**Background**

Small machine shops and technical colleges want to load lathes, move parts and stack boxes without a guarded production line's budget. They order from a catalogue and install with their own fitters. We need a floor-mounted six-axis industrial robot arm for them. Its control cabinet already exists and stands apart. About 300 arms a year will be sold, at a middle price: cost matters, but not ahead of reach and payload.

**Goals**

- Carry 10 kg, with the load's centre up to 100 mm off the tool face and 50 mm off its middle.
- Reach 1,411 mm from the base axis to the wrist centre.
- Turn the three main axes at 150°/s or faster, and the three wrist axes at 240°/s or faster.
- Swing at least 150° each way about the base, and turn the tool at least 300° each way.
- Return to a taught point within ±0.1 mm.
- Let any motor be changed while the arm stays on its anchors.

**Constraints**

- Mass 200 kg at most, for a small shop crane.
- Foot within 600 × 500 mm, on the floor plate that customers already have: four M16 anchors at 480 × 384 mm.
- Folded, it must ship on a 1,200 × 800 mm pallet.
- Existing grippers must fit: four M6 on a 92 mm circle, four M6 on a 74 mm circle in line with them, and one 6 mm dowel on the larger circle, 20° past a screw.
- 220 V AC from the cabinet. All electric lines part at one plug at the foot.
- If power fails, the loaded arm must stay where it is. If control fails, the base swing must meet a mechanical end.
- Indoor workshop, 0 to 40 °C.

---

**What 10 kg costs at each joint**

I start from the tool and work back. With 170 mm from the wrist centre to the tool face, the payload's centre lies √(270² + 50²) = 275 mm out, so it asks 9.81 × 10 × 0.275 = 27 N m of J5. The wrist's own weight brings that to about 31 N m. J4 sees the same when the wrist is bent square. J6 only sees the 50 mm offset, 9.81 × 10 × 0.05 = 5 N m.

For the reach I take 105 mm from J1 forward to J2, 610 mm of upper arm, and a forearm line that runs 150 mm above J3 and 680 mm along. Stretched out, that is 105 + 610 + √(680² + 150²) = 1,411 mm. At J2 the payload alone is 9.81 × 10 × 1.58 = 155 N m. With the links I estimate 560 N m, and about 200 N m at J3.

The J2 reducer I can afford gives 600 N m, so 40 N m is spare. One more kilogram at the elbow costs 9.81 × 0.61 = 6 N m, and seven would use it all. That settles the materials. The castings from the upper arm outward are A356, since iron weighs 2.7 times as much. The base is grey iron and the turret ductile iron, where weight costs J2 nothing.

**Keeping the middle of J1 and J4 open**

Five cables have to cross a joint that swings 330° in all. A motor on the J1 axis would be the simplest drive, but it leaves no way through, and a loop outside the base would be dragged round it. So I use a hollow cycloidal reducer, with the 2 kW motor 94 mm behind the axis. A 22-tooth pinion drives a 72-tooth gear of module 2, which with the reducer's 32.54 makes 106.5 to 1. The harness hangs in a free loop and rises through a steel sleeve of 44 mm bore. It twists 165° in 0.55 m, or 300° a metre, and torsion cable takes 360°.

The gear pair has a price. Its 0.16 mm of backlash at 72 mm radius, divided by 32.54, becomes 0.1 mm at full reach. Points must be taught and approached from the same side.

J4 is solved in the same way. A 400 W motor stands beside the axis, and a belt of 28 to 42 teeth turns a drive tube into a hollow 50 to 1 strain-wave unit. The wrist motors' leads pass through a fixed liner in that tube and twist 190° in 0.54 m, 352° a metre. That is close to the limit, so they are clamped at both ends and run nearly straight.

**Where the wrist motors go**

I could put the J6 motor in the hand, in line with the tool. Then leads would have to cross J5, and every 100 mm of extra hand would cost 10 N m, which is more than J5's 40 N m has left. Instead both 200 W motors lie across the forearm, with a belt under each side cover. The J6 drive crosses the J5 pivot on a shaft and turns the corner through a pair of mitre gears. No wire lies beyond J5, so J6 can turn 360° each way. J5 and J6 are coupled, and the controller has to compensate.

**One-sided arm, and what holds it**

A shoulder with a cheek on each side would be stiffer, but needs a second wall and a second bearing. I hang the upper arm on one side of the turret, 80 mm off the J1 plane, and let the elbow bring the forearm back into that plane. The arm then folds beside the turret. Sixteen M8 screws on a 130 mm circle hold the hub to the J2 output: at 25 kN each and a friction of 0.15 they carry 16 × 25,000 × 0.15 × 0.065 = 3,900 N m, against a peak of 1,500. A steel ring spreads their heads over the aluminium.

The arm is a beam with rows of pockets open on its inner face, so one core shapes them all. An open section is soft in torsion. I accept that, and its twist must be measured.

The forearm hangs on a neck that reaches back through the elbow's nose. A 6819 ball bearing there, 97 mm before the J4 unit's own bearing, shares the bending. The neck is aluminium and the bearing steel: on 95 mm, 20 K of cooling takes 95 × 0.000011 × 20 = 0.02 mm, the whole press fit. So a circlip holds the ring when the shop is at 0 °C.

**An end to the base swing**

A steel tongue stands on the base, and a dog cast under the turret's disc meets its polyurethane buffers at 167°. The buffers take a slow overrun. At full speed the tongue, 22 mm thick and 32 mm wide, bends: 32 × 22² / 4 × 400 MPa over a 35.5 mm lever is 44 kN, with the fillets at its foot left out, and 10 mm of bending takes up about 440 J. The block is then renewed: its screws come out through the base's access opening, and it slides out under the disc.

**Making 300 a year**

At this volume sand patterns pay and dies don't. The big pieces and the two side covers are sand-cast with about 1° of draft or more, and mostly 2 to 3 mm of stock on machined faces. Seats that must agree are bored in line: the J2 reducer with its motor, both fork seats, the nose with the J4 unit. Most round pieces are turned, from acetal where cables pass an edge. Hoods, cable boxes and the elbow's side guard are laser-cut, bent and welded from 2 and 3 mm steel, then powder-coated.

I buy the motors, reducers, bearings, belts, mitre gears, seals and cable fittings. Each motor needs three phases, two brake wires, four encoder wires and a shield, 60 contacts in all. A modular connector with 68 contacts and earth takes them in one plug.

**Putting it together and getting back in**

The J1 reducer, gear and sleeve go under the turret, and the turret onto the base, bolted from inside. The J1 motor follows from below, then the harness clamp and connector. The J2 drive and upper arm come next. The elbow is built on the bench, with its belt already tight, and bolted on. Neck, forearm and wrist follow, then the harness and the covers. Later, a lid on the elbow opens the way to the J4 belt and the cable plugs.

**Check against the brief**

Three changes called for below are not yet in the model: the taller base with its larger access opening, the buffered stops for J2 and J3, and the two shoulder screws that lock these joints.

- Payload: met at rest for J3 to J6, on estimated link masses. J2 560 of 600 N m, J3 200 of 240, J4 31 of 39, J5 31 of 40, J6 5 of 16. J2 is the tight one: J3's new stops will hang on it too, at 6 N m a kilogram, so its load must be summed again from weighed links. Hard cycles at full stretch must be tested.
- Reach: met, 1,411 mm.
- Speed: met by ratio. J2 is the slowest main axis at 174°/s and J5 the slowest in the wrist at 272°/s. J4 asks most of its motor, 4,900 of 5,000 rpm.
- Swing and tool turn: met, ±165° and ±360°.
- Repeatability: to be tested, with points approached from one side.
- Motor change on the anchors: missed for J1. Its motor hangs to 12 mm above the floor and comes out downward, so the arm must be lifted or stand on a hollow stand. Two dowel holes in the foot put it back. Before release the base must grow taller and its access opening larger, so that the motor can drop off its seat and leave sideways; the height and added iron have to be worked out. The other five are met, though each brake leaves with its motor. For J4 to J6 the wrist is propped. At J2 and J3 a prop could slip and drop the arm, so each has a lock: a shoulder screw ISO 7379, 10 mm thick and 50 mm long, goes through an eye beside the joint and into the upper arm. Two must come with the arm, and have yet to be added to its list of pieces. J2 locks with the upper arm upright, where it bears no more than J3's 200 N m, and J3 locks at 117°. On J3's 96 mm radius that is 2,083 N. Across the 8 mm gap it presses the edge of the elbow's 18 mm eye with 2,083 / (10 × 18) + 6 × 2,083 × 13 / (10 × 18²) = 62 MPa. An 8 mm pin in a 12 mm eye would bring 130. The upper arm and elbow are heat-treated to T6 and yield at about 165, so the estimated load may more than double. If a motor dies in another pose, the shop crane holds the arm while the motor comes out, and then carries it to its lock.
- Mass: specified at 185 kg. My sum of the pieces is about 182, and I allow 3 for cables and grease. That is under 200, but the taller base and the new stops will add to it. The specification must then rise with the sum, which must stay under 200. To be weighed.
- Foot and anchors: met, 540 × 444 mm, with holes at 480 × 384.
- Pallet: met. Folded, it is 1,082 mm long from tool face to J4 motor hood. Across, it reaches 237 mm to one side and roughly 300 to the other.
- Tool pattern: met, with four M6 on 92 mm, four on 74 mm in line with them, and a 6 mm dowel hole on the larger circle, 20° past a screw.
- Supply and single plug: met. All six motors are for 220 V, and the 60 contacts they need fit in the one connector of 68.
- Holding without power: every motor has a spring brake. To be tested under load.
- Mechanical end of the base swing: met for a slow overrun, at 167° each way. For the full-speed blow only the tongue is calculated, so that is to be tested. Missed for J2 and J3: they have no such stop, and only the controller limits them. Before release both need buffered stops, sized for a full-speed blow, which may cost some swing. Where they stand, and what force the aluminium can take there, have to be worked out.
- 0 to 40 °C: the neck's bearing is secured; the rest is to be tested.
- Price: not costed. Quotes for all pieces, made and bought, must be gathered and summed with the cost of assembly before release.

design.py (build123d, millimetres) builds the pieces and their assembly, and ends with product, the parts list, where each made piece names the folder of its shop programs. Its other words: bodies: what moves as one, the first standing still; joins: how the copies of a body hold; joints: a tree, each at 0 in the pose drawn; couples: gears, screws, belts and cables; cables: drawn only; order: each copy with the way it comes from, and how far; show: about six seconds of the product at work; stands: false if it is held, hung or bolted down; mounted: what a wall, door or bench holds; yearly: how many are made in a year; spec: the ratings, loads, sizes and flows of such a product; drives: what moves each axis; tools: tool points with their payload; unit: two parts of one bought reducer or screw. Part 1 of 5:

FILE: design.py
"""Six-axis industrial arm, 10 kg payload, 1411 mm reach, in its folded transport pose."""
import math
from collections import namedtuple
from functools import cache
from itertools import zip_longest

from build123d import *


# ---------------------------------------------------------------- axes
SHOULDER_X, SHOULDER_Z = -105, 500  # J2 from J1 and from the floor
UPPER_ARM, UPPER_ARM_SLOPE = 610, 18  # J2 to J3, and its angle above level in this pose
ELBOW_RISE, FOREARM, HAND = 150, 680, 170  # J3 to the J4 line; along it to J5; J5 to the tool face

# ---------------------------------------------------------------- shop sizes
STOCK, DRAFT, LEAD = 3, 1.2, 0.5  # machining stock on castings, their draft, lead-in of seats
PITCH = {3: 0.5, 4: 0.7, 5: 0.8, 6: 1, 8: 1.25, 10: 1.5, 12: 1.75}  # ISO metric coarse
CLEAR = {3: 3.4, 4: 4.5, 5: 5.5, 6: 6.6, 8: 9, 10: 11, 12: 13.5}  # clearance holes
SINK = {3: 6, 4: 8, 5: 9.5, 6: 11}  # counterbores for cap screws
SLIP, TIGHT, FLOAT = 0.04, 0.02, 0.03  # play of a pilot, off the shaft; grip of an m5 or N7 seat on a bearing; play of a G7 seat in which a ring slides
REAM, REAM_RUN, SPOT = 0.2, 3, 1.5  # left for the reamer; its drill goes so much deeper; depth of a spot face in the cast skin
DOWEL_D, DOWEL_L, PIN_D, NOTCH_W = 6, 16, 10, 6  # dowels; the setting pin and the setting key that find an axis's zero
DOWEL_SLOT = (8, DOWEL_D + SLIP)  # the second dowel of a pair only clocks its piece: length and width of its slot
CORD, CORD_SEAT = 1.5, (1.95, 1.2)  # face O-rings, and the width and depth of their seats: squeezed 20%, filled 75%

# ---------------------------------------------------------------- bought drive units
Motor = namedtuple("Motor", "side length flange pilot circle hole shaft reach key plug")
MOTOR_2000 = Motor(100, 200, 9, 95, 115, 9, 19, 45, 6, 32)  # J1 and J2
MOTOR_750 = Motor(80, 150, 8, 70, 90, 6.6, 19, 35, 6, 24)  # J3
MOTOR_400 = Motor(60, 115, 7, 50, 70, 5.5, 14, 30, 5, 13)  # J4
MOTOR_200 = MOTOR_400._replace(length=100, hole=4.5)  # J5 and J6
MOTOR_PILOT, MOTOR_PLUG = 3, (24, 14)  # height of every motor's pilot; length and height of its plugs, whose width is the motor's own
Reducer = namedtuple("Reducer", "flange thick circle count screw body low high out face out_circle out_count out_screw")
J1_UNIT = Reducer(222, 22, 202, 12, 8, 176, 18, 40, 160, 48, 126, 9, 10)
J2_UNIT = Reducer(180, 20, 166, 16, 8, 150, 26, 36, 144, 42, 130, 16, 8)
J3_UNIT = Reducer(150, 18, 136, 16, 6, 122, 20, 32, 116, 38, 104, 16, 6)
J4_UNIT = Reducer(115, 9, 102, 12, 4, 90, 27.5, 18, 76, 21, 57, 12, 4)
J5_UNIT = Reducer(95, 8, 84, 12, 3, 74, 25.5, 16, 62, 19, 46, 8, 4)
J6_UNIT = Reducer(84, 7, 74, 12, 3, 64, 28.5, 17, 54, 20, 46, 12, 3)
Input = namedtuple("Input", "d end bore circle screw")  # the hollow input shaft of a reducer
J1_INPUT = Input(88, 26, 56, 76, 5)
J4_INPUT = Input(42, 33.5, 29, 35.5, 3)
J5_INPUT = Input(34, 31.5, 21, 27.5, 3)
J6_INPUT = Input(32, 35.5, 19, 25.5, 3)
GREASE_WAYS = {J1_UNIT: (116, -20), J2_UNIT: (70, 0), J3_UNIT: (56, 0)}  # three ways through each cycloidal output: their circle, and the first one's angle
Bearing = namedtuple("Bearing", "bore outer width")
B6812, B6810, B6815, B6819, B6902, B6003 = Bearing(60, 78, 10), Bearing(50, 65, 7), Bearing(75, 95, 10), Bearing(95, 120, 13), Bearing(15, 28, 7), Bearing(17, 35, 10)
WAVE_H, WAVE_T, WAVES = 1.7, 0.5, {B6810: 4, B6812: 5, B6815: 6}  # wave washers behind the sliding outer rings: working height (3.8 free), sheet, waves
Circlip = namedtuple("Circlip", "thick back lug gap hole groove slot")
NECK_CIRCLIP = Circlip(3, 8.6, 9.4, 9.8, 3.5, 91.5, 3.15)  # DIN 471 95 x 3 and its groove, behind the neck's bearing; its bore is 89.5 when free
SEAL, MOTOR_SEAL, MITRE_SEAL = Bearing(50, 72, 8), Bearing(19, 35, 7), Bearing(15, 24, 7)  # DIN 3760 lip seals: on the cable sleeve, in the motors that stand in grease, on both mitre shafts

# ---------------------------------------------------------------- harness
# Each split clamp: the hole that it sits in, and the x, y and size of each cable in it; side -1 is power and brake, 1 is feedback.
HARNESS_HOLE, HARNESS = 42, {("trunk", -1): (9, -8, 13), ("trunk", 1): (9, 8, 10), ("J2", -1): (-9, 8, 11), ("J2", 1): (-9, -8, 7), ("earth", 0): (0, 0, 4)}
TRUNK_HOLE, TRUNKS = 36, {side: (0, 7 * side, HARNESS["trunk", side][2]) for side in (-1, 1)}
LEAD_HOLE, LEAD_D, LEAD_PITCH = 30, {-1: 7, 1: 6}, 8
J3_LEADS = {-1: (-6, 0, 8), 1: (6, 0, LEAD_D[1])}
REAR_LEADS = {(axis, side): (-side * LEAD_PITCH / 2, row * LEAD_PITCH, LEAD_D[side]) for axis, row in (("J4", -1), ("J5", 0), ("J6", 1)) for side in (-1, 1)}
WRIST_HOLE, WRIST_LEADS = 32, {(axis, side): (side * LEAD_PITCH / 2, row * LEAD_PITCH / 2, LEAD_D[side]) for axis, row in (("J5", -1), ("J6", 1)) for side in (-1, 1)}
CLAMP_L, CLAMP_RIM, GRIP = 9, 3, 0.6  # a clamp's holes are so much smaller than its cables
SADDLE, SADDLE_SCREWS, SADDLE_GAP = (71, 58, 30), 52, 0.8  # DIN 3015-1 clamp, group 5: length, height and width of the pair; the screws draw the gap shut
CLIP_D, CLIP_W, CLIP_T, CLIP_LINING, CLIP_SCREW, CLIP_END = 15, 12, 0.8, 1.5, 15.5, 21.5  # P-clip round the four wrist leads, which take up 15.7
CLIP_X, CLIP_Y, CLIP_LUG = 233, -30, (18, 10)  # where their twist ends in the forearm, and the cast lug there

# ---------------------------------------------------------------- base
FOOT_X, FOOT_L, FOOT_W, FOOT_T, FOOT_R = 130, 540, 444, 30, 20
ANCHOR_L, ANCHOR_W, ANCHOR_HOLE, ANCHOR_SEAT, ANCHOR_RECESS = 480, 384, 18, 19, 54  # for M16 anchors
FOOT_PAD, FOOT_RELIEF, FOOT_WALL, LIFT_HOLES, LIFT_Z = 84, 5, 9, 152, 13
BODY_FRONT, BODY_REAR, BODY_W, BODY_TOP, BODY_WALL = -129, 334, 326, 268, 7
BODY_FRONT_R, BODY_REAR_R, BODY_EDGE_R, BODY_ROOT_R = 142, 40, 14, 22
SLOPE_Z, SLOPE_ANGLE, HUMP_W, HUMP_TOP = 240, 32, 150, 284  # the sloping rear edge, and the hump before it
BASE_NECK_D, BASE_NECK_TOP, CEILING = 244, 318, 260
J1_SEAT, BOWL_D, BOWL_WALL, BOWL_FLOOR, J1_MOTOR_Z = 280, 156, 10, 233, 212  # gear chamber
BOWL_HAUNCH, CASE_BOSS_D, CASE_BOSS_Z = 14, 24, 250  # its wall widens under the reducer's seat, with a boss at each screw
GEAR_MODULE, GEAR_TEETH, PINION_TEETH, GEAR_W, BACKLASH = 2, 72, 22, 18, 0.08  # the backlash comes off each gear: 0.16 in the pair
J1_MOTOR_X = GEAR_MODULE * (GEAR_TEETH + PINION_TEETH) / 2
ACCESS_X, ACCESS_Z, ACCESS_L, ACCESS_H, ACCESS_Y, ACCESS_RIM = 132, 158, 180, 166, 157, 10
OUTLET_Z, OUTLET_W, OUTLET_H, OUTLET_DEPTH, OUTLET_FLANGE, OUTLET_LIP, OUTLET_X = 125, 108, 138, 56, 26, 18, 328
PAD_T, FEED_RIB_W = 9, 40  # the wall behind both covers, and the rib that feeds it from the foot as it freezes
BOARD_X, BOARD_Z, BOARD_HOLES, BOARD_Y, BOARD_SIZE = 162, 149, (104, 66), -148, (116, 78)
OUTLET_PITCH, BOARD_OUTLETS = 14, 22  # the board's row of sockets
CELL_AT, CELL_PEGS = (-26, -22), [(2.75, 6), (49.23, -6)]  # the cell holder's plus pin, and its screws from there
SERVICE_HOLES, SERVICE_Z = (42, 93, 221, 272), 222
STOP_X, STOP_W, STOP_FOOT, STOP_TONGUE = 162, 32, (76, 16), (22, 62)  # foot and tongue: across, high
STOP_SINK, STOP_PLAY, STOP_PITCH, STOP_BOSS_Z = 6, 0.4, 52, 237  # its pocket, the play in it, and its screws from inside the base
BUFFER_D, BUFFER_H, BUFFER_STUD, STOP_ANGLE = 20, 15, 10, 167  # the dog under the disc meets a buffer at this angle
J1_PIN_D, J1_PIN_X = 9, 196.5
BRACKET_X, BRACKET_Y, BRACKET_DROP, BRACKET_W, BRACKET_FOOT = 230, 21, 68, 50, 32  # the fixed end of the J1 loop

# ---------------------------------------------------------------- turret
DISC_D, DISC_LOW, DISC_TOP, DECK_T = 394, 322, 358, 9
RING_R, UPRIGHT_NEAR, UPRIGHT_FAR, WEB_Y, RIM_T = 100, -77, 34, -63, 11
UPRIGHT_FRONT, UPRIGHT_REAR, UPRIGHT_KNEE, RECESS_R = -172, 168, 380, 18
J2_SEAT_Y, J2_MOTOR_Y, HOOD_Y = -42, 4, 28
J2_PIN_R, EYE_R, EYE_T, DISC_RIB_R = 110, 10, 20, 138  # the eyes also take the shoulder screws that lock J2 and J3
EYE_Z = SHOULDER_Z + J2_PIN_R
SLEEVE_D, SLEEVE_BORE, SLEEVE_LOW, SLEEVE_COLLAR = 50, 44, 206, (64, 4)
BELL_D, BELL_H, BELL_FLARE, BELL_FLAT, BELL_CIRCLE, BELL_SINK = 104, 26, 18, 42, 90, 14  # the acetal mouth under the sleeve
DECK_RING_D, DECK_RING_CIRCLE, DECK_RING_T = 92, 74, 4
WEB_HOLE_X, WEB_HOLE_Z = 20, 388
WEB_HOLE_FLARE, TRUNK_CLAMP_TURN = 3, 45  # the hole's cast mouths; the clamp in the turret's gland is turned so that the trunks pass beside each other
HOOD_PLATE_D, HOOD_CIRCLE, HOOD_W, HOOD_L, HOOD_R, TROUGH_W, TROUGH_H = 202, 186, 112, 204, 10, 60, 20

# ---------------------------------------------------------------- upper arm (X along it, Z outward from its ribbed face)
ARM_Y, ARM_WALL, RIB_T, ARM_EDGE_R, ARM_LEAN, ARM_RIDGE, ARM_VALLEY, VALLEY_START = -80, 8, 8, 22, 5, 4, 14, (6, 6, 12)  # the valley deepens over the first rows
ARM_ROWS = [(0, 87, 55), (70, 79, 64), (150, 73, 76), (240, 72, 83), (330, 72, 83), (420, 72, 77), (510, 72, 63), (610, 75, 33)]  # x, half width, depth
ARM_RIBS = (92, 170, 250, 330, 410, 474, 530)
POCKET_RIM = 1  # the chamfer that the core casts on each pocket's rim
HUB_R, HUB_H, HUB_SEAT, TOP_HUB_R, TOP_HUB_H, TOP_HUB_SEAT, PILOT = 92, 62, 56, 80, 36, 30, 4
SHOULDER_RING, ELBOW_RING, RING_T = (152, 76), (120, 56), 6
SHOULDER_SEAL, ELBOW_SEAL = 112, 88  # O-rings between the hubs and the reducers' outputs
RIB_BOSS_X, CLAMP_X, TRAY_POSTS, POST_TOP, TRAY_SKEW = 142, 222, (290, 440), 88, -9

# ---------------------------------------------------------------- elbow (origin on J3)
BOX_FRONT, BOX_REAR, BOX_NEAR, BOX_FAR, BOX_H, BOX_WALL = -124, 90, -72, 104, 144, 8
ELBOW_R, ELBOW_FAR, J3_SEAT_Y, J3_PLATE_Y = 86, 24, -42, -4
J3_PLATE_D, J3_PLATE_T, J3_PLATE_CIRCLE = 128, 14, 110
J3_SPIGOT, J3_SPIGOT_L = 96, 6
NOSE_R, NOSE_X, NECK_RING_D, NECK_RING_T = 66, -153, 124, 9
J4_SEAT_X, BULKHEAD_T, BULKHEAD_Y, BULKHEAD_BOSS = -40, 10, 64, 37  # the J4 unit sits deep in the box, 97 behind the neck's bearing
BULKHEAD_FEED = (8, 44, 30)  # a pad between the box's floor and the boss, which feeds it as it freezes
BOX_EDGE_R, J3_PIN_R, J3_PIN_ANGLE = 14, 96, -45
REAR_PLATE_T, J4_MOTOR_Y, GUARD_Y, GUARD_R = 12, 64, 134, 18
J4_PLATE, J4_PLATE_SCREWS = (62, 85, 5), (32, 71)  # the J4 motor's slotted plate
INLET_X, INLET_D = 16, 56
LID_X, LID_Y, LID, LID_RIM = 22, BOX_FAR - SPOT, (136, 100), (10, 12)  # over the J4 belt and the junctions
Junction = namedtuple("Junction", "x w length high")
JUNCTION, JUNCTION_Z, JUNCTION_EAR = {-1: Junction(0, 32, 46, 26), 1: Junction(44, 22, 40, 17)}, -8, (8, 12, 4)  # power and feedback; their ears: width, drop, thickness
SHELF_Y, SHELF_T, SHELF_H, SHELF_END = 56, 12, 24, 65  # the cast rib that carries them, facing the lid
HAIRPIN_ANGLE, HAIRPIN_SPAN, HAIRPIN_TOP, J3_LEADS_X, J3_LEADS_Y = 222, 57, 30.5, 14, 70  # where the leads leave the box
TUBE_GUARD_D, TUBE_GUARD_WALL, TUBE_GUARD_L, TUBE_GUARD_PLAY = 80, 2, 104, 0.2
NECK_D, NECK_BORE, NECK_FLANGE, NECK_SPIGOT, NECK_CIRCLE, J4_NOTCH_R = 100, 68, (116, 26), 74, 86, 56
NECK_TAIL, NECK_WEB, NECK_SHOULDER, NECK_JOURNAL_L, NECK_BEARING_IN, NECK_RING_GRIP = 88, 31, 101, 22, 4.5, 0.08  # the neck within the box
LINER_D, LINER_WALL, LINER_L, LINER_LIP = 27, 0.5, 182, 25.8  # a wrist motor's plug, 14 x 13, passes beside the other three leads
MOUTH_D, MOUTH_T, MOUTH_FLAT, MOUTH_CIRCLE, BUSH_D, BUSH_FLANGE = 86, 3, 22, 75, 36, (42, 3)  # the acetal ends of the liner
MOUTH_CLAMP_L, KEEPER_W, KEEPER_T = 8, 40, 4  # the clamp in its mouth, and the plate that squeezes it

# ---------------------------------------------------------------- forearm and wrist (origin on J5)
FORE_L, FORE_H, FORE_SIDE, FORK_GAP, FORK_ROOT, FORE_WALL = 360, 108, 106, 55, 118, 7
FORK_NOSE, CHEEK_L, FORE_REAR_WALL = 4, 64, 12  # the round end's centre before J5; the milled part of the cheeks
FORK_FLOOR, LEDGE_Y, BAY_FROM, BAY_TO, BAY_MOUTH, SIDE_POCKET = 63, 89, 131, 340, 68, 87
J5_MOTOR_X, J6_MOTOR_X, MOTOR_PLATE = 167.5, 280, (84, 86, 4)  # belts of 475 and 700
COVER_L, COVER_FLANGE, COVER_RIM, COVER_H, COVER_WALL, COVER_MID_SCREW = 358, 4, 11, 28, 4, 136
WRIST_D, BARREL_HALF, WRIST_END, WRIST_BLEND, END_RING_L, TOOL_FLANGE_T = 106, 54, 118, 16, 27, 24
J5_FACE_Y, J6_SEAT_X, TRUNNION_SPIGOT, TRUNNION_CIRCLE = -52, -128, 56, 66
TOOL_CIRCLES, TOOL_DOWEL_ANGLE, J6_NOTCH_R, J6_NOTCH_ANGLE = (92, 74), 155, 48, -20
MITRE_MODULE, MITRE_TEETH, MITRE_BACK, MITRE_BORE, MITRE_SHIM = 1.5, 20, 30, 12, 0.5
MITRE_KEY, MITRE_KEY_L, MITRE_KEY_TOP = 4, 12, 7.5
MITRE_SEAL_AT, STUB_FLOOR, STUB_BOSS = 44, 52, 64  # from the wrist centre to both lip seals, and to the ends of the stub bearing's seat
BELT_PITCH, BELT_W, BELT_PLD, PULLEY_FACE, PULLEY_TEETH, TUBE_TEETH = 5, 9, 0.572, 11, 28, 42  # HTD 5M
PULLEY_HUB, PULLEY_RIM, BELT_Y, J4_BELT_X = 9, 1.5, 110.5, 81.5
PULLEY_L = PULLEY_HUB + PULLEY_RIM + PULLEY_FACE
GROOVE_DEPTH, GROOVE_R, GROOVE_FLARE, GROOVE_TIP = 2.2, 1.6, 6, 0.5  # HTD 5M groove: depth, bottom radius, flank angle, tip radius

# ---------------------------------------------------------------- sheet metal and conduit
THIN, THICK = 2, 3  # the two sheets; bends have an inside radius of one thickness unless one is named
WELD_GAP = 0.3  # on each side of a sheet that is welded into a notch
CONDUIT_D, CONDUIT_LIFT, GLAND_FLANGE, GLAND_SCREWS, GLAND_L = 48, 30, (74, 60, 5), (60, 46), 30
CONDUIT_FROM, CONDUIT_TO, CORRUGATION = -18, 360, 6  # its straight run on the upper arm
WELD_NUT = 4  # height of a DIN 929 M5 nut
TURRET_WEDGE = [(79, 52), (112, 52), (168, 4.3)]  # middle of the sheet: out from J1, up from the deck
ELBOW_WEDGE, ELBOW_WEDGE_W = [(-32, 3), (-32, 56), (42, 4.3)], 70  # along the box from the inlet, out from it
GUARD_FROM, GUARD_TO, GUARD_H, GUARD_LEG = -100, BOX_REAR + REAR_PLATE_T, 156, 80
REAR_COVER_D, REAR_COVER_Y, REAR_COVER_R, REAR_POSTS = 37, (-70, 24), 16, [(-20, -46), (-20, 46)]
POST_L, LEAD_SLOT, LEAD_SLOT_Z = REAR_COVER_D - THIN, (20, 62, 9), 26  # the J4 leads' notch, open toward the rear plate
CAP_NEAR, CAP_H, CAP_L = REAR_COVER_Y[1] + THIN, 100, 128  # the hood of the J4 motor, flush with the guard
CAP_W = GUARD_Y + THIN - CAP_NEAR
TRAY_FROM, TRAY_TO, TRAY_W, TRAY_LIP = 18, 422, 54, 36
PLUG_SCREWS, PLUG_CUT, PLUG_FLANGE, PLUG_BODY = (32, 103), (35, 86), (43, 113), (43, 93)  # heavy-duty connector, size 16B
PLUG_MODULES, PLUG_MODULE_PITCH = 4, 14.65  # the places in a 16B frame

UP = (Align.CENTER, Align.CENTER, Align.MIN)
DOWN = (Align.CENTER, Align.CENTER, Align.MAX)
WAYS = {"+X": (1, 0, 0), "-X": (-1, 0, 0), "+Y": (0, 1, 0), "-Y": (0, -1, 0), "+Z": (0, 0, 1), "-Z": (0, 0, -1)}


# ================================================================ faces, hole patterns and machined features
def facing(way, x=0, y=0, z=0):
    """A face at a point, looking that way. Its own x runs along X, or along Y if it looks along X."""
    return Plane((x, y, z), x_dir=(0, 1, 0) if "X" in way else (1, 0, 0), z_dir=WAYS[way])


def spots(face, points):
    return [Plane(face.from_local_coords((u, v, 0)), face.x_dir, face.z_dir) for u, v in points]


def polar(r, angle):
    return r * math.cos(math.radians(angle)), r * math.sin(math.radians(angle))


def circle_of(face, d, count, start=0):
    return spots(face, [polar(d / 2, start + 360 * k / count) for k in range(count)])


def corners_of(face, w, h):
    return spots(face, [(u * w / 2, v * h / 2) for u in (-1, 1) for v in (-1, 1)])


def raised(places, by):
    return [place.offset(by) for place in places]


def bore(face, d, depth, over=0, seat=False):
    """A round recess with a flat floor; over clears stock above the face; a seat is finished to size and led in."""
    with Locations(face.offset(over)):
        Cylinder(d / 2, depth + over, align=DOWN, mode=Mode.SUBTRACT)
    if seat:
        lead_in(face, d, depth)


def line_bore(face, d, depth):
    """A seat that is finished through the one opposite, so that both are in line."""
    with Locations(face):
        Cylinder(d / 2, depth, align=DOWN, mode=Mode.SUBTRACT)


def lead_in(face, d, depth):
    with Locations(face):
        Cone(d / 2 - LEAD, d / 2 + LEAD, 2 * LEAD, align=DOWN, mode=Mode.SUBTRACT)


def seal_seat(face, d):
    """The step for a face O-ring of that bore; gives its floor."""
    bore(face, d + 2 * CORD_SEAT[0], CORD_SEAT[1])
    return face.offset(-CORD_SEAT[1])


def pocket(face, w, h, r, depth, over=0):
    extrude(face.offset(over) * outline(w, h, r), amount=-depth - over, mode=Mode.SUBTRACT)


def dowel_slot(face, length, w, depth):
    """A slot along the face's x, with both flanks finished to size."""
    with BuildSketch(face) as slot:
        SlotOverall(length, w)
    extrude(slot.sketch, amount=-depth, mode=Mode.SUBTRACT)


def notch(face, r, angle, depth):
    """A zero mark in a rim, down to that radius; the setting key drops into it and its partner."""
    pocket(Plane(face.location * Rot(0, 0, angle) * Pos(r + 8, 0, 0)), 16, NOTCH_W, NOTCH_W / 2 - 0.01, depth)


def ring_groove(face, d, w, depth):
    with BuildSketch(face) as ring:
        Circle(d / 2)
        Circle(d / 2 - w, mode=Mode.SUBTRACT)
    extrude(ring.sketch, amount=-depth, mode=Mode.SUBTRACT)


def shaft_groove(face, d, floor, w):
    """A circlip's groove round a shaft, behind a face and down to the floor's diameter."""
    with BuildSketch(face) as ring:
        Circle(d / 2 + 1)
        Circle(floor / 2, mode=Mode.SUBTRACT)
    extrude(ring.sketch, amount=-w, mode=Mode.SUBTRACT)


def back_face(face, wall, points, d, w):
    """Screw seats behind a wall, faced by a disc cutter at these points."""
    with Locations(*spots(face.offset(-wall), points)):
        Cylinder(d / 2, w, align=DOWN, mode=Mode.SUBTRACT)


def skim(face, w, h, over):
    """An open face, milled flat."""
    with Locations(face):
        Box(w, h, over, align=UP, mode=Mode.SUBTRACT)


def drilled(places, d, depth, over=0):
    with Locations(*raised(places, over)):
        Cylinder(d / 2, depth + over, align=DOWN, mode=Mode.SUBTRACT)


def sunk(places, d, depth, over=0):
    """Flat-bottomed counterbores for screw heads."""
    with Locations(*raised(places, over)):
        Cylinder(d / 2, depth + over, align=DOWN, mode=Mode.SUBTRACT)


def reamed(places, d, depth, over=0):
    """H7 holes for dowels and setting pins."""
    with Locations(*raised(places, over)):
        Cylinder(d / 2, depth + over, align=DOWN, mode=Mode.SUBTRACT)
        Cylinder((d - REAM) / 2, depth + over + REAM_RUN, align=DOWN, mode=Mode.SUBTRACT)


def tapped(places, m, depth, over=0, through=False):
    """Threads at their major diameter; a blind one is drilled three pitches deeper."""
    with Locations(*raised(places, over)):
        Cylinder(m / 2, depth + over, align=DOWN, mode=Mode.SUBTRACT)
        if not through:
            Cylinder(tap_drill(m) / 2, depth + over + 3 * PITCH[m], align=DOWN, mode=Mode.SUBTRACT)


def tap_drill(m):
    return round(m - PITCH[m] + 0.01, 1)


def outline(w, h, r):
    return shape_of([(u * w / 2, v * h / 2, r) for u, v in ((-1, -1), (1, -1), (1, 1), (-1, 1))])


def shape_of(points):
    """A face from corners (x, y), or (x, y, radius); a negative radius is a chamfer."""
    corners, points = points, []
    for before, p, after in zip(corners[-1:] + corners[:-1], corners, corners[1:] + corners[:1]):
        if len(p) == 3 and p[2] < 0:
            points += [tuple(a - (b - a) * p[2] / math.dist(p[:2], q[:2]) for a, b in zip(p[:2], q)) for q in (before, after)]
        else:
            points.append(p)
    if sum(a[0] * b[1] - b[0] * a[1] for a, b in zip(points, points[1:] + points[:1])) < 0:
        points = points[::-1]
    face = Face(Wire.make_polygon([p[:2] for p in points]))
    for x, y, r in (p for p in points if len(p) == 3):
        face = face.fillet_2d(r, [face.vertices().sort_by_distance((x, y, 0))[0]])
    return face if face.normal_at().Z > 0 else -face


def drafted(sketch, up, down=0, taper=DRAFT):
    """A sketch drawn out both ways from the parting that it lies in, with draft."""
    extrude(sketch, amount=up, taper=taper)
    if down:
        extrude(-sketch, amount=down, taper=taper)


def turned(profile, place=Plane.XY, mode=Mode.ADD):
    """Revolves corners (r, z) or (r, z, radius) about the z of a place."""
    revolve(place.location * (Plane.XZ * shape_of(profile)), axis=Axis(place.origin, place.z_dir), mode=mode)


def folded(line, t, length, radius=None):
    """Sheet of thickness t bent along z: line holds the corners of its middle."""
    middle = (radius or t) + t / 2
    points = [Vector(p) for p in line]
    ways = [(b - a).normalized() for a, b in zip(points, points[1:])]
    sides = []
    for side in (1, -1):
        across = [Vector(-w.Y, w.X) * side * t / 2 for w in ways]
        bends = [(p + (a + b) / (1 + u.dot(v)), middle - side * math.copysign(t / 2, u.cross(v).Z)) for p, a, b, u, v in zip(points[1:], across, across[1:], ways, ways[1:])]
        sides += [tuple(points[0] + across[0])[:2], *((p.X, p.Y, r) for p, r in bends), tuple(points[-1] + across[-1])[:2]][::side]
    extrude(shape_of(sides), amount=length)


def level(part, axis, at):
    """The edges of a part that lie wholly in one plane."""
    return ShapeList(e for e in part.edges() if all(abs((e @ t).dot(axis.direction) - at) < 1e-3 for t in (0, 0.4, 1)))


# ================================================================ hole patterns, each in its casting's coordinates
ANCHORS = corners_of(facing("-Z", FOOT_X), ANCHOR_L, ANCHOR_W)
J1_CASE_HOLES = circle_of(facing("+Z", z=J1_SEAT), J1_UNIT.circle, J1_UNIT.count, 15)[1:-1]  # none over the motor
J1_CASE_SEATS = [facing("-Z", hole.origin.X, hole.origin.Y, CASE_BOSS_Z) for hole in J1_CASE_HOLES]
J1_MOTOR_FACE = facing("-Z", J1_MOTOR_X, z=J1_MOTOR_Z)
FOOT_DOWELS = spots(facing("-Z", FOOT_X), [(side * (ANCHOR_L / 2 - 34), side * ANCHOR_W / 2) for side in (-1, 1)])  # the base goes back on two pins
BRACKET_SCREWS = [(side * (BRACKET_W / 2 - 10), BRACKET_FOOT - 12) for side in (-1, 1)]
BELL_FACE, BELL_SCREWS = facing("-Z", z=J1_MOTOR_Z), [polar(BELL_CIRCLE / 2, angle) for angle in (60, 180, 300)]
# Grease is pumped in on the motor side of each cycloidal reducer, and comes out behind its output
J1_INLET, J1_OUTLET = facing("-Z", *polar(64, 220), J1_MOTOR_Z), facing("+Z", *polar(GREASE_WAYS[J1_UNIT][0] / 2, GREASE_WAYS[J1_UNIT][1]), DISC_TOP)
J2_INLET, J3_INLET = facing("+Y", SHOULDER_X - 64, J2_MOTOR_Y, SHOULDER_Z), facing("+X", ELBOW_R + 0.5, -14, 10)
HUB_OUTLETS = [Plane((Pos(x, 0, z) * Rot(0, 0, 3.75) * facing("-Y", y=-r).location)) for x, r, z in ((0, HUB_R - 0.5, 20), (UPPER_ARM, TOP_HUB_R, 10))]
WRIST_PLUGS = spots(facing("+X", FORE_H / 2), [(-22, 0), (22, 0)])  # filler and drain of the mitre gears' chamber
EARTH_POINT = facing("-Z", 20, -72, J1_MOTOR_Z)
TURRET_EARTH = Plane(facing("+Y", SHOULDER_X + 64, J2_MOTOR_Y, SHOULDER_Z).location * Rot(0, 0, 90))
ELBOW_EARTH = Plane(facing("+X", BOX_FRONT + 18, 78, ELBOW_RISE).location * Rot(0, 0, 90))
EARTH_TERMINALS = spots(facing("+X", OUTLET_X, z=224), [(-48, 0), (48, 0)])
ACCESS_FACE = facing("+Y", ACCESS_X, ACCESS_Y, ACCESS_Z)
ACCESS_SCREWS = [(u * (ACCESS_L / 2 - ACCESS_RIM), v * (ACCESS_H / 2 - ACCESS_RIM)) for u in (-1, 0, 1) for v in (-1, -1 / 3, 1 / 3, 1) if u or abs(v) == 1]
OUTLET_FACE, OUTLET_PAD = facing("+X", OUTLET_X, z=OUTLET_Z), facing("+X", OUTLET_X, z=OUTLET_Z + OUTLET_LIP / 2)
OUTLET_SCREW_Y = OUTLET_W / 2 + OUTLET_FLANGE - 8
LIP_SCREWS = [(u * OUTLET_SCREW_Y, OUTLET_H / 2 + OUTLET_LIP - 8) for u in (-1, 0, 1)]
FLANGE_SCREWS = [(-OUTLET_SCREW_Y, 8 - OUTLET_H / 2), (OUTLET_SCREW_Y, 8 - OUTLET_H / 2), (OUTLET_SCREW_Y, OUTLET_LIP / 2)]  # none behind the connector
OUTLET_SCREWS = LIP_SCREWS + FLANGE_SCREWS
BOARD_FACE = facing("+Y", BOARD_X, BOARD_Y, BOARD_Z)
STOP_FACE = facing("+Z", STOP_X, z=HUMP_TOP - STOP_SINK)
STOP_SCREWS = [(0, side * STOP_PITCH / 2) for side in (-1, 1)]
STOP_SEATS = spots(facing("-Z", STOP_X, z=STOP_BOSS_Z), STOP_SCREWS)
J1_OUT_FACE = facing("-Z", z=J1_SEAT + J1_UNIT.face)
DECK = facing("+Z", z=DISC_TOP)
J2_SEAT = facing("-Y", SHOULDER_X, J2_SEAT_Y, SHOULDER_Z)
J2_MOTOR_FACE = facing("+Y", SHOULDER_X, J2_MOTOR_Y, SHOULDER_Z)
HOOD_FACE = facing("+Y", SHOULDER_X, HOOD_Y, SHOULDER_Z)
HOOD_SCREWS = [polar(HOOD_CIRCLE / 2, angle) for angle in (-52, -112, -172)]
TURRET_BOX_X, TURRET_BOX_W, TURRET_BOX_FEET = 16, 118, [(-59, -146), (-59, -100), (91, -146), (91, -100)]
ARM_PINS = [facing("-Z", J2_PIN_R), facing("-Z", UPPER_ARM - J3_PIN_R)]  # in line with the eyes at J2 = 72 and J3 = 117
TRAY_FACE = Plane((CLAMP_X, 0, POST_TOP), x_dir=polar(1, TRAY_SKEW), z_dir=(0, 0, 1))
CLAMP_SCREWS = [(0, -31), (0, 31)]
TRAY_SCREWS = [(x - CLAMP_X, 0) for x in TRAY_POSTS]
J3_SEAT = facing("-Y", y=J3_SEAT_Y)
J3_PLATE_FACE = facing("+Y", y=J3_PLATE_Y)
J4_SEAT, NOSE = facing("-X", J4_SEAT_X, z=ELBOW_RISE), facing("-X", NOSE_X, z=ELBOW_RISE)
REAR_FACE = facing("+X", BOX_REAR, z=ELBOW_RISE)
REAR_SCREWS = [(y, v * (BOX_H / 2 - 10)) for y in (-48, 12, 80) for v in (-1, 1)]
REAR_DOWELS = [(-18, BOX_H / 2 - 10), (46, 10 - BOX_H / 2)]
LID_FACE = facing("+Y", LID_X, LID_Y, ELBOW_RISE)
LID_SCREWS = (LID[0] - 2 * LID_RIM[0], LID[1] - LID_RIM[1])
SHELF = facing("+Y", (J4_SEAT_X + SHELF_END) / 2, SHELF_Y, ELBOW_RISE + JUNCTION_Z - JUNCTION_EAR[1])
JUNCTION_SEATS = {side: facing("+Y", size.x, SHELF_Y, ELBOW_RISE + JUNCTION_Z) for side, size in JUNCTION.items()}
JUNCTION_SCREWS = {side: [(u * (size.w + JUNCTION_EAR[0]) / 2, JUNCTION_EAR[1]) for u in (-1, 1)] for side, size in JUNCTION.items()}
JUNCTION_HOLES = [hole for side, seat in JUNCTION_SEATS.items() for hole in spots(seat, JUNCTION_SCREWS[side])]
LEAD_CLAMP_AT = Rot(0, 0, HAIRPIN_ANGLE) * Pos(HAIRPIN_SPAN, -LEAD_PITCH / 2)
J3_LEAD_HOLE = facing("-Z", J3_LEADS_X, J3_LEADS_Y, ELBOW_RISE - BOX_H / 2)
INLET_FACE = facing("-Y", INLET_X, BOX_NEAR, ELBOW_RISE)
INLET_SCREWS = [(u, v) for u in (-26, 60) for v in (-47, 47)]
GUARD_SCREW_X = -90
GUARD_BOSS = facing("+Y", GUARD_SCREW_X, GUARD_Y, ELBOW_RISE)
FORE_REAR = facing("+X", FORE_L)
FORE_SEATS = circle_of(facing("-X", FORE_L - FORE_REAR_WALL + SPOT), NECK_CIRCLE, 8, 22.5)
NECK_DOWEL = [(NECK_CIRCLE / 2, 0)]
COVER_SCREWS = [(5.5 - FORE_H / 2 - FORK_NOSE, 0), *((x, v * (FORE_H / 2 - 5.5)) for x in (COVER_MID_SCREW, COVER_L - 7) for v in (-1, 1))]
FORE_ACCESS, ACCESS_HOLE = circle_of(facing("-X", FORK_ROOT - 2), NECK_CIRCLE, 8, 22.5), 13  # a driver reaches the neck's screws here
CLIP_SEAT = Plane((CLIP_X, CLIP_Y + CLIP_D / 2 + CLIP_LINING + CLIP_T, 0), x_dir=(0, 0, -1), z_dir=(0, -1, 0))
CLIP_HOLE = spots(CLIP_SEAT, [(CLIP_SCREW, 0)])
PLATE_SCREWS = (64, 76)  # the slots of a wrist motor's plate
J5_SEAT = facing("+Y", y=J5_FACE_Y - J5_UNIT.face)
J6_SEAT = facing("-X", J6_SEAT_X)


# ================================================================ castings
def base_shell(inset=0, low=-STOCK - 1):
    """The D-shaped body of the base, or with an inset the room in it."""
    front, rear, half = BODY_FRONT + inset, BODY_REAR - inset, BODY_W / 2 - inset
    top, knee = (CEILING if inset else BODY_TOP), SLOPE_Z - inset
    plan = shape_of([(front, -half, BODY_FRONT_R - inset), (rear, -half, BODY_REAR_R - inset), (rear, half, BODY_REAR_R - inset), (front, half, BODY_FRONT_R - inset)])
    with BuildPart() as shell:
        extrude(Plane.XY.offset(low) * plan, amount=top - low + 5, taper=1)
        ridge = rear - (top - knee) / math.tan(math.radians(SLOPE_ANGLE))
        extrude(Plane.XZ * shape_of([(front - 5, low), (rear + 1, low), (rear + 1, knee), (ridge, top, 40), (front - 5, top)]), amount=BODY_W, both=True, mode=Mode.INTERSECT)
        fillet([e for e in shell.edges() if e.bounding_box().min.Z > knee - 5 and e.bounding_box().size.Y < BODY_W - 60 + 1e3 * (e.center().X > rear - 8)], BODY_EDGE_R - inset)
    return shell.part


@cache
def foot_pockets():
    """The foot is hollow below, between its rim, the body, the pads and the bosses of its side holes."""
    half = BODY_W / 2 + 1
    with BuildPart() as pockets:
        with BuildSketch(Plane((FOOT_X, 0, FOOT_RELIEF - 1))):
            Rectangle(FOOT_L - 2 * FOOT_WALL - 2, FOOT_W - 2 * FOOT_WALL - 2)
            add(Pos(-FOOT_X, 0) * shape_of([(BODY_FRONT - 1, -half, BODY_FRONT_R), (BODY_REAR + 1, -half), (BODY_REAR + 1, half), (BODY_FRONT - 1, half, BODY_FRONT_R)]), mode=Mode.SUBTRACT)
            with GridLocations(FOOT_L, FOOT_W, 2, 2):
                Rectangle(2 * (FOOT_PAD + 6), 2 * (FOOT_PAD + 6), mode=Mode.SUBTRACT)
            with GridLocations(LIFT_HOLES, 0, 2, 1):
                Rectangle(26, FOOT_W, mode=Mode.SUBTRACT)
            offset(amount=-8)
            offset(amount=8)
        extrude(amount=FOOT_T - FOOT_WALL - FOOT_RELIEF + 1, taper=3)
    return pockets.part


@cache
def base_room():
    """What the core leaves free: open below, with the gear chamber, the stop's boss and the board's two ribs standing into it."""
    bowl = BOWL_D / 2 + BOWL_WALL
    with BuildPart() as chamber:
        with BuildSketch(Plane.XY.offset(CEILING + 1)) as plan:
            Circle(bowl)
            with Locations((J1_MOTOR_X, 0)):
                RectangleRounded(MOTOR_2000.side + 10, MOTOR_2000.side + 10, 14)
            fillet(plan.vertices().filter_by(lambda v: abs(math.hypot(v.X, v.Y) - bowl) < 0.01 and abs(v.Y) > 1), 8)
        extrude(amount=J1_MOTOR_Z - STOCK - CEILING - 1, taper=DRAFT)
    with BuildPart() as room:
        add(base_shell(BODY_WALL))
        add(chamber.part, mode=Mode.SUBTRACT)
        fillet(level(room, Axis.Z, CEILING).filter_by(lambda e: abs(e.center().Y) < 100 and -100 < e.center().X < 160), 4)
        turned([(0, -BOWL_HAUNCH - 2), (bowl - 2, -BOWL_HAUNCH - 2), (bowl + BOWL_HAUNCH + 1, 1), (0, 1)], Plane.XY.offset(CEILING), Mode.SUBTRACT)
        for seat in J1_CASE_SEATS:
            turned([(0, 0), (CASE_BOSS_D / 2 - 0.5, 0), (CASE_BOSS_D / 2, CEILING + 1 - CASE_BOSS_Z), (0, CEILING + 1 - CASE_BOSS_Z)], Plane(seat.origin), Mode.SUBTRACT)
        extrude(facing("-Z", STOP_X - 6, z=CEILING + 1) * outline(STOP_W + 16, STOP_PITCH + 34, 12), amount=CEILING + 1 - STOP_BOSS_Z, taper=3, mode=Mode.SUBTRACT)
        for side in (-1, 1):
            with Locations((BOARD_X + side * BOARD_HOLES[0] / 2, BOARD_Y - 6, BOARD_Z - BOARD_HOLES[1] / 2 - 10)):
                Box(14, 12, CEILING - BOARD_Z + 45, align=UP, mode=Mode.SUBTRACT)
        for face, w, h in ((ACCESS_FACE, ACCESS_L, ACCESS_H), (OUTLET_PAD, OUTLET_W + 2 * OUTLET_FLANGE, OUTLET_H + OUTLET_LIP)):  # the wall is thicker behind both covers
            extrude(face.offset(-PAD_T) * outline(w + 10, h + 4, 12), amount=12, taper=-30, mode=Mode.SUBTRACT)
            sill = Plane(face.origin - Vector(0, 0, h / 2), face.x_dir, face.z_dir)
            extrude(sill.offset(-PAD_T) * outline(FEED_RIB_W, 2 * (sill.origin.Z - FOOT_T + FOOT_WALL), 12), amount=12, taper=-30, mode=Mode.SUBTRACT)
    return room.part


@cache
def base_outside():
    with BuildPart() as foot:
        extrude(Plane((FOOT_X, 0, -STOCK)) * outline(FOOT_L, FOOT_W, FOOT_R), amount=FOOT_T + STOCK, taper=DRAFT)
        fillet(level(foot, Axis.Z, FOOT_T), 5)
    run = (HUMP_TOP - SLOPE_Z) / math.tan(math.radians(SLOPE_ANGLE))
    with BuildPart() as hump:
        extrude(Plane.XZ * shape_of([(60, 250), (BODY_REAR - 20, 250), (BODY_REAR - run - 2, HUMP_TOP, 20), (60, HUMP_TOP)]), amount=HUMP_W, both=True)
        flank = [(HUMP_W / 2 + 55, 250), (HUMP_W / 2 + 55, BODY_TOP - 1.5), (HUMP_W / 2 + 26, BODY_TOP - 1.5, 60), (HUMP_W / 2, HUMP_TOP + 0.5, 20)]  # it sweeps down into the top
        extrude(Plane.YZ * shape_of(flank + [(-y, *rest) for y, *rest in flank[::-1]]), amount=BODY_REAR, mode=Mode.INTERSECT)
    with BuildPart() as neck:
        r = BASE_NECK_D / 2
        turned([(0, 245), (r + 22, 245), (r + 22, BODY_TOP - 1), (r + 1, BODY_TOP - 1, 18), (r, BASE_NECK_TOP + STOCK), (0, BASE_NECK_TOP + STOCK)])
        half = BODY_W / 2 - 5
        extrude(shape_of([(-r - 2, -half, BODY_FRONT_R - 5), (BODY_REAR, -half), (BODY_REAR, half), (-r - 2, half, BODY_FRONT_R - 5)]), amount=400, mode=Mode.INTERSECT)
    with BuildPart() as base:
        with Locations((FOOT_X, 0, FOOT_T)):
            Box(FOOT_L + 60, FOOT_W + 60, 10, align=DOWN)
        add(base_shell())
        split(bisect_by=Plane.XY.offset(FOOT_T - 10))
        fillet(level(base, Axis.Z, FOOT_T).filter_by(lambda e: abs(e.center().Y) < BODY_W / 2 + 5 and BODY_FRONT - 5 < e.center().X < BODY_REAR + 5), BODY_ROOT_R)
        extrude(Pos(FOOT_X, 0) * outline(FOOT_L - 13, FOOT_W - 13, FOOT_R), amount=400, taper=DRAFT, mode=Mode.INTERSECT)
        add(foot.part)
        add(neck.part)
        add(hump.part)
        for anchor in ANCHORS:  # sunk corners
            turned([(0, 0), (ANCHOR_RECESS - 3, 0, 6), (ANCHOR_RECESS + 3, 22), (0, 22)], Plane(anchor.origin).offset(ANCHOR_SEAT), Mode.SUBTRACT)
        cup, spigot, top = J1_UNIT.flange / 2 - STOCK, J1_UNIT.body / 2 - STOCK, BASE_NECK_TOP + STOCK
        turned([(0, BOWL_FLOOR + 2), (BOWL_D / 2 - 4, BOWL_FLOOR + 2, 4), (BOWL_D / 2 - 3, 263), (spigot - 1, 263), (spigot, J1_SEAT + STOCK),
                (cup, J1_SEAT + STOCK, 3), (cup + 1, top), (0, top)], mode=Mode.SUBTRACT)
    return base.part


@cache
def base_casting():
    with BuildPart() as base:
        add(base_outside())
        add([base_room(), foot_pockets()], mode=Mode.SUBTRACT)
        for w, h in ((FOOT_L - 2 * FOOT_PAD, FOOT_W + 20), (FOOT_L + 20, FOOT_W - 2 * FOOT_PAD)):  # it stands on four pads
            extrude(Plane((FOOT_X, 0, -STOCK)) * outline(w, h, 2), amount=FOOT_RELIEF + STOCK, taper=10, mode=Mode.SUBTRACT)
    return base.part

def make_base():
    neck_top, seat = facing("+Z", z=BASE_NECK_TOP), facing("+Z", z=J1_SEAT)
    with BuildPart() as base:
        add(base_casting())
        for anchor in ANCHORS:
            skim(anchor, 110, 110, STOCK)
        drilled(ANCHORS, ANCHOR_HOLE, ANCHOR_SEAT)
        reamed(FOOT_DOWELS, 12, 10)
        bore(facing("-Z", z=J1_MOTOR_Z), 180, 0, STOCK)
        bore(J1_MOTOR_FACE, 156, 0, STOCK)
        bore(seal_seat(J1_MOTOR_FACE, MOTOR_2000.pilot), MOTOR_2000.pilot, MOTOR_PILOT, seat=True)
        bore(J1_MOTOR_FACE, 56, 50)  # room for the pinion
        tapped(circle_of(J1_MOTOR_FACE, MOTOR_2000.circle, 4, 45), 8, 13)
        bore(facing("-Z", z=J1_MOTOR_Z), SEAL.outer, SEAL.width, seat=True)
        tapped(spots(BELL_FACE, BELL_SCREWS), 4, 10)
        tapped([*spots(facing("-Z", BRACKET_X, BRACKET_Y, CEILING), BRACKET_SCREWS), EARTH_POINT], 5, 12)
        tapped([J1_INLET], 8, BOWL_FLOOR - J1_MOTOR_Z + 3, through=True)
        bore(neck_top, BASE_NECK_D + 6, 0, STOCK)
        bore(neck_top, J1_UNIT.flange + 2, BASE_NECK_TOP - J1_SEAT)
        bore(seat, J1_UNIT.body, J1_UNIT.low + 2, seat=True)
        bore(seat, BOWL_D, J1_SEAT - BOWL_FLOOR)
        bore(facing("+Z", z=BOWL_FLOOR), B6812.outer + FLOAT, B6812.width, seat=True)
        bore(facing("+Z", z=BOWL_FLOOR - B6812.width), 68, 4)
        drilled(J1_CASE_HOLES, CLEAR[8], J1_SEAT - CASE_BOSS_Z + 1)
        sunk(J1_CASE_SEATS, 18, SPOT, 1)
        pocket(STOP_FACE.offset(STOP_SINK), STOP_W + 14, STOP_FOOT[0] + STOP_PLAY, 6.5, STOP_SINK, 1)  # its ends take the blow on the stop
        drilled(spots(STOP_FACE, STOP_SCREWS), CLEAR[12], HUMP_TOP - STOP_SINK - STOP_BOSS_Z + 1)
        sunk(STOP_SEATS, 24, SPOT)
        reamed([facing("+Z", J1_PIN_X, z=HUMP_TOP)], J1_PIN_D, 12)  # zero of J1, under the disc's notch
        pocket(ACCESS_FACE, ACCESS_L + 8, ACCESS_H + 8, 11, 0, 7)
        pocket(ACCESS_FACE, ACCESS_L - 40, ACCESS_H - 40, 12, 10.5)
        tapped(spots(ACCESS_FACE, ACCESS_SCREWS), 5, 9, through=True)
        pocket(OUTLET_PAD, OUTLET_W + 2 * OUTLET_FLANGE + 8, OUTLET_H + OUTLET_LIP + 8, 11, 0, 8)
        pocket(OUTLET_FACE, OUTLET_W - 16, OUTLET_H - 12, 12, 10.5)
        for terminal in EARTH_TERMINALS:
            bore(terminal, 14, 0, 3)
        tapped(spots(OUTLET_FACE, OUTLET_SCREWS) + EARTH_TERMINALS, 5, 9, through=True)
        tapped([facing("-Y", x, -BODY_W / 2 + 2, SERVICE_Z) for x in SERVICE_HOLES], 6, 12, through=True)
        tapped(corners_of(facing("-Y", BOARD_X, -BODY_W / 2, BOARD_Z), *BOARD_HOLES), 4, BODY_W / 2 + BOARD_Y, through=True)
        for way, side in (("-Y", -1), ("+Y", 1)):  # for the transport brackets
            places = spots(facing(way, FOOT_X, side * FOOT_W / 2, LIFT_Z), [(-LIFT_HOLES / 2, 0), (LIFT_HOLES / 2, 0)])
            sunk(places, 20, 6)
            tapped(raised(places, -6), 8, 16)
    return base.part


def upright_profile(inset=0):
    """The turret's upright from the side: a ring round J2, a waisted leg before it and a long slope behind. With an inset, its recess, which ends round."""
    r = RING_R - inset
    reach = math.hypot(UPRIGHT_REAR - SHOULDER_X, SHOULDER_Z - UPRIGHT_KNEE)
    slope = math.degrees(math.atan2(SHOULDER_Z - UPRIGHT_KNEE, UPRIGHT_REAR - SHOULDER_X) + math.asin(RING_R / reach))
    u, v = polar(r, 90 - slope)
    touch, rear = (SHOULDER_X + u, SHOULDER_Z + v), UPRIGHT_REAR - inset
    knee = touch[1] - (rear - touch[0]) * math.tan(math.radians(slope))
    toe = rear + (knee - DISC_TOP) / math.tan(math.radians(slope))
    foot = [(UPRIGHT_FRONT + inset - 2, DISC_TOP), (toe, DISC_TOP, RECESS_R)] if inset else [(UPRIGHT_FRONT - 2, DISC_TOP - 8), (rear + 1, DISC_TOP - 8), (rear, knee, 12)]
    with BuildSketch() as profile:
        with Locations((SHOULDER_X, SHOULDER_Z)):
            Circle(r)
        add(shape_of([*foot, touch, (UPRIGHT_FRONT + inset, SHOULDER_Z)]))
        fillet(profile.vertices().filter_by(lambda p: p.X < UPRIGHT_FRONT + inset + 1 and DISC_TOP + 10 < p.Y < SHOULDER_Z - 10), 60 + inset)
    return Plane.XZ * profile.face()


@cache
def turret_hollow():
    """The recess in the upright's far side, round the J2 housing and down to the deck."""
    throat, mouth, web = TRUNK_HOLE / 2, TRUNK_HOLE / 2 + WEB_HOLE_FLARE + 3, WEB_Y - UPRIGHT_NEAR - 1
    with BuildPart() as hollow:
        extrude(Pos(0, WEB_Y, 0) * upright_profile(RIM_T), amount=UPRIGHT_FAR - WEB_Y + 10, dir=(0, 1, 0))
        turned([(0, -80), (RING_R, -80), (RING_R, STOCK), (0, STOCK)], J2_MOTOR_FACE, Mode.SUBTRACT)
        for x in (SHOULDER_X - 22, SHOULDER_X + 28):  # ribs under the housing
            with Locations((x, WEB_Y, DISC_TOP)):
                Box(9, 90, 50, align=UP, mode=Mode.SUBTRACT)
        turned([(0, -3), (mouth, -3), (throat, WEB_HOLE_FLARE, 4), (throat, web - WEB_HOLE_FLARE, 4), (mouth, web + 3), (mouth, 25), (0, 25)],
               facing("-Y", WEB_HOLE_X, WEB_Y, WEB_HOLE_Z))  # the trunks pass here, at a slant
    return hollow.part


@cache
def turret_outside():
    lean = (EYE_Z - DISC_TOP) * math.tan(math.radians(1))
    with BuildPart() as upright:
        extrude(upright_profile(), amount=100, both=True)
        extrude(Plane.YZ * shape_of([(UPRIGHT_NEAR, DISC_TOP - 8), (UPRIGHT_FAR, DISC_TOP - 8), (UPRIGHT_FAR - lean, EYE_Z), (UPRIGHT_NEAR + lean, EYE_Z)]), amount=300, both=True, mode=Mode.INTERSECT)
        fillet([e for e in upright.edges() if e.bounding_box().size.Y < 20 and e.center().Z > DISC_TOP - 7], 4)
    with BuildPart() as turret:
        turned([(0, DISC_LOW - STOCK), (DISC_D / 2, DISC_LOW - STOCK), (DISC_D / 2 - 1, DISC_TOP, 4), (0, DISC_TOP)])
        add(upright.part)
        fillet(level(turret, Axis.Z, DISC_TOP).filter_by(lambda e: math.hypot(e.center().X, e.center().Y) < DISC_D / 2 - 8), 4)
        with BuildSketch(facing("-Y", SHOULDER_X, UPRIGHT_NEAR + lean + 1, EYE_Z)):  # eye for the setting pin of J2
            add(shape_of([(-EYE_R - 16, -19), (EYE_R + 16, -19), (0, EYE_R + 6, EYE_R - 1)]))
        extrude(amount=-EYE_T)
    return turret.part


def dog_outline():
    """The dog under the front of the disc: a rib that widens to the rim, so that each flank meets its buffer squarely."""
    (run, rise), buffer, rib, rim = polar(1, 180 - STOP_ANGLE), STOP_TONGUE[0] / 2 + BUFFER_H, 5, DISC_D / 2
    side = [(0, rib), (-(rib * run + buffer) / rise, rib), (-rim, (rim * rise - buffer) / run)]
    return shape_of(side + [(x, -y) for x, y in side[::-1]])


@cache
def turret_casting():
    low, top, hub, rim = Plane.XY.offset(DISC_LOW - STOCK), DISC_TOP - DECK_T - DISC_LOW + STOCK, J1_UNIT.out / 2 + 8, DISC_D / 2 - 10
    with BuildPart() as underside:  # hollow between six ribs; the stop's tongue runs round outside them
        turned([(hub, 0), (rim, 0), (rim - 1, top, 2), (hub + 1.5, top, 4)], low)
        for angle in range(30, 360, 60):
            extrude(low * Rot(0, 0, angle) * Pos(DISC_RIB_R / 2, 0) * outline(DISC_RIB_R, 10, 4.9), amount=top, taper=-3, mode=Mode.SUBTRACT)
        extrude(low * dog_outline(), amount=top, taper=-DRAFT, mode=Mode.SUBTRACT)
    with BuildPart() as turret:
        add(turret_outside())
        add(turret_hollow(), mode=Mode.SUBTRACT)
        add(underside.part, mode=Mode.SUBTRACT)
        add(shoulder_core(), mode=Mode.SUBTRACT)
    return turret.part


def shoulder_core():
    cup, spigot, pilot = J2_UNIT.flange / 2 - 2, J2_UNIT.body / 2 - STOCK, MOTOR_2000.pilot / 2 - STOCK
    with BuildPart() as core:
        turned([(0, -60), (pilot, -60), (pilot, 1 - J2_UNIT.low), (spigot, 1 - J2_UNIT.low, 3), (spigot, STOCK), (cup, STOCK, 3), (cup, 40), (0, 40)], J2_SEAT)
    return core.part


def make_turret():
    under, wall = facing("-Z", z=DISC_LOW), J2_MOTOR_Y - J2_SEAT_Y - J2_UNIT.low - 2
    with BuildPart() as turret:
        add(turret_casting())
        bore(under, DISC_D + 16, 0, STOCK)
        bore(under, J1_UNIT.out, J1_OUT_FACE.origin.Z - DISC_LOW, seat=True)
        bore(J1_OUT_FACE, SLEEVE_COLLAR[0] + 1, SLEEVE_COLLAR[1])
        bore(J1_OUT_FACE.offset(-SLEEVE_COLLAR[1]), SLEEVE_D, DISC_TOP - J1_OUT_FACE.origin.Z - SLEEVE_COLLAR[1] + 1, seat=True)
        tapped(circle_of(J1_OUT_FACE, J1_UNIT.out_circle, J1_UNIT.out_count), 10, 18)
        tapped([facing("-Z", J1_OUTLET.origin.X, J1_OUTLET.origin.Y, J1_OUT_FACE.origin.Z)], 8, DISC_TOP - J1_OUT_FACE.origin.Z, through=True)
        pocket(facing("-Z", J1_PIN_X + 4, z=DISC_LOW), J1_PIN_D + 8, J1_PIN_D, 4.2, DISC_TOP - DISC_LOW + 1)  # notch for the setting pin of J1
        tapped([facing("+X", DISC_D / 2 - 1, -16, (DISC_LOW + DISC_TOP) / 2)], 4, 5, 1)  # left open
        drilled(circle_of(J1_OUT_FACE, DECK_RING_CIRCLE, 6), CLEAR[5], 18)
        tapped(circle_of(J1_OUT_FACE.offset(-18), DECK_RING_CIRCLE, 6), 5, 12, through=True)
        tapped([facing("-Z", x, y, DISC_TOP - DECK_T) for x, y in TURRET_BOX_FEET], 6, DECK_T, through=True)
        bore(J2_SEAT.offset(30), J2_UNIT.flange + 2, 30, 7)
        bore(J2_SEAT, J2_UNIT.body, J2_UNIT.low + 2, seat=True)
        bore(J2_SEAT.offset(-J2_UNIT.low - 2), MOTOR_2000.pilot, wall + STOCK + 1, seat=True)  # in line with the reducer's seat
        tapped(circle_of(J2_SEAT, J2_UNIT.circle, J2_UNIT.count, 11.25), 8, 18)
        reamed([facing("-Y", SHOULDER_X, UPRIGHT_NEAR + 4, EYE_Z)], PIN_D, EYE_T + 3)
        bore(HOOD_FACE, HOOD_PLATE_D + 4, 0, 7)
        bore(J2_MOTOR_FACE, 150, 0, STOCK)
        lead_in(seal_seat(J2_MOTOR_FACE, MOTOR_2000.pilot), MOTOR_2000.pilot, MOTOR_PILOT)
        tapped(circle_of(J2_MOTOR_FACE, MOTOR_2000.circle, 4, 45), 8, 13)
        tapped([J2_INLET], 8, wall + 2, through=True)
        tapped([*spots(HOOD_FACE, HOOD_SCREWS), TURRET_EARTH], 5, 10)
    return turret.part


def arm_beam():
    """The beam of the upper arm: leaning sides, a rounded ridge along each, and a valley between."""
    sections = []
    for (x, half, depth), valley in zip_longest(ARM_ROWS, VALLEY_START, fillvalue=ARM_VALLEY):
        top, ridge = half - depth * math.tan(math.radians(ARM_LEAN)), min(ARM_EDGE_R, depth / 2)
        sections.append(Plane.YZ.offset(x) * shape_of([(-half, 0), (half, 0), (top, depth + ARM_RIDGE, ridge), (0, depth - valley, 30), (-top, depth + ARM_RIDGE, ridge)]))
    return Solid.make_loft([section.outer_wire() for section in sections])


def arm_depth(x):
    (x0, _, a), (x1, _, b) = next(pair for pair in zip(ARM_ROWS, ARM_ROWS[1:]) if pair[1][0] >= x)
    return a + (b - a) * (x - x0) / (x1 - x0)


def arm_pocket(x0, x1):
    """The two pockets between two cross ribs, one on each side of the middle rib; their floors follow the valley."""
    near, far = (arm_depth(x) - ARM_VALLEY - ARM_WALL - 1 for x in (x0, x1))
    half = min(row[1] for row in ARM_ROWS)
    width = half - ARM_WALL - 3 - RIB_T / 2
    mouth = Plane(((x0 + x1) / 2, (RIB_T + width) / 2, -1))
    with BuildPart() as hollow:
        extrude(mouth * outline(x1 - x0 - RIB_T, width, 13), amount=95, taper=2)
        floor = Plane((x0, 0, near), z_dir=((near - far) / (x1 - x0), -(ARM_VALLEY + ARM_RIDGE) / half, 1))
        split(bisect_by=floor, keep=Keep.BOTTOM)
        fillet(hollow.faces().sort_by(Axis.Z)[-1].edges(), 9)
        flare = POCKET_RIM + 1
        extrude(mouth * outline(x1 - x0 - RIB_T + 2 * flare, width + 2 * flare, 13 + flare), amount=flare + 1, taper=45)
        mirror(about=Plane.XZ)
    return hollow.part


def hub_recesses():
    for x, r, depth, low in ((0, 54, HUB_SEAT - 12, -STOCK), (UPPER_ARM, 42, TOP_HUB_SEAT - 10, -PILOT - STOCK)):
        yield Solid.revolve(facing("-Y", x) * shape_of([(0, low), (r, low), (r - 3, depth, 8), (0, depth)]), 360, Axis((x, 0, 0), (0, 0, 1)))


@cache
def upper_arm_outside():
    with BuildPart() as arm:
        turned([(0, -STOCK), (HUB_R - 0.2, -STOCK), (HUB_R, 0), (HUB_R - 2, HUB_H, 11), (0, HUB_H)])
        turned([(0, -PILOT - STOCK), (TOP_HUB_R - 0.3, -PILOT - STOCK), (TOP_HUB_R, 0), (TOP_HUB_R - 1, TOP_HUB_H, 12), (0, TOP_HUB_H)], Plane((UPPER_ARM, 0, 0)))
        extrude(TRAY_FACE.offset(-26) * outline(28, 82, 13), amount=28, taper=5)  # pad of the conduit clamp
        for post in spots(TRAY_FACE, TRAY_SCREWS):
            turned([(0, -28), (12.5, -28), (10, 2), (0, 2)], post)
        extrude(Pos(ARM_RIBS[1] - 35, 70) * outline(24, 16, 3), amount=14, taper=3)  # cast pad on the upper edge
        add(arm_beam())
        for x, r in ((0, HUB_R), (UPPER_ARM, TOP_HUB_R)):  # the beam flows into both hubs
            fillet(arm.edges().filter_by(GeomType.BSPLINE).filter_by(lambda e: e.center().Z > 0.5 and all(r - 14 < math.hypot((e @ t).X - x, (e @ t).Y) < r + 0.5 for t in (0, 0.5, 1))), 30)
    return arm.part
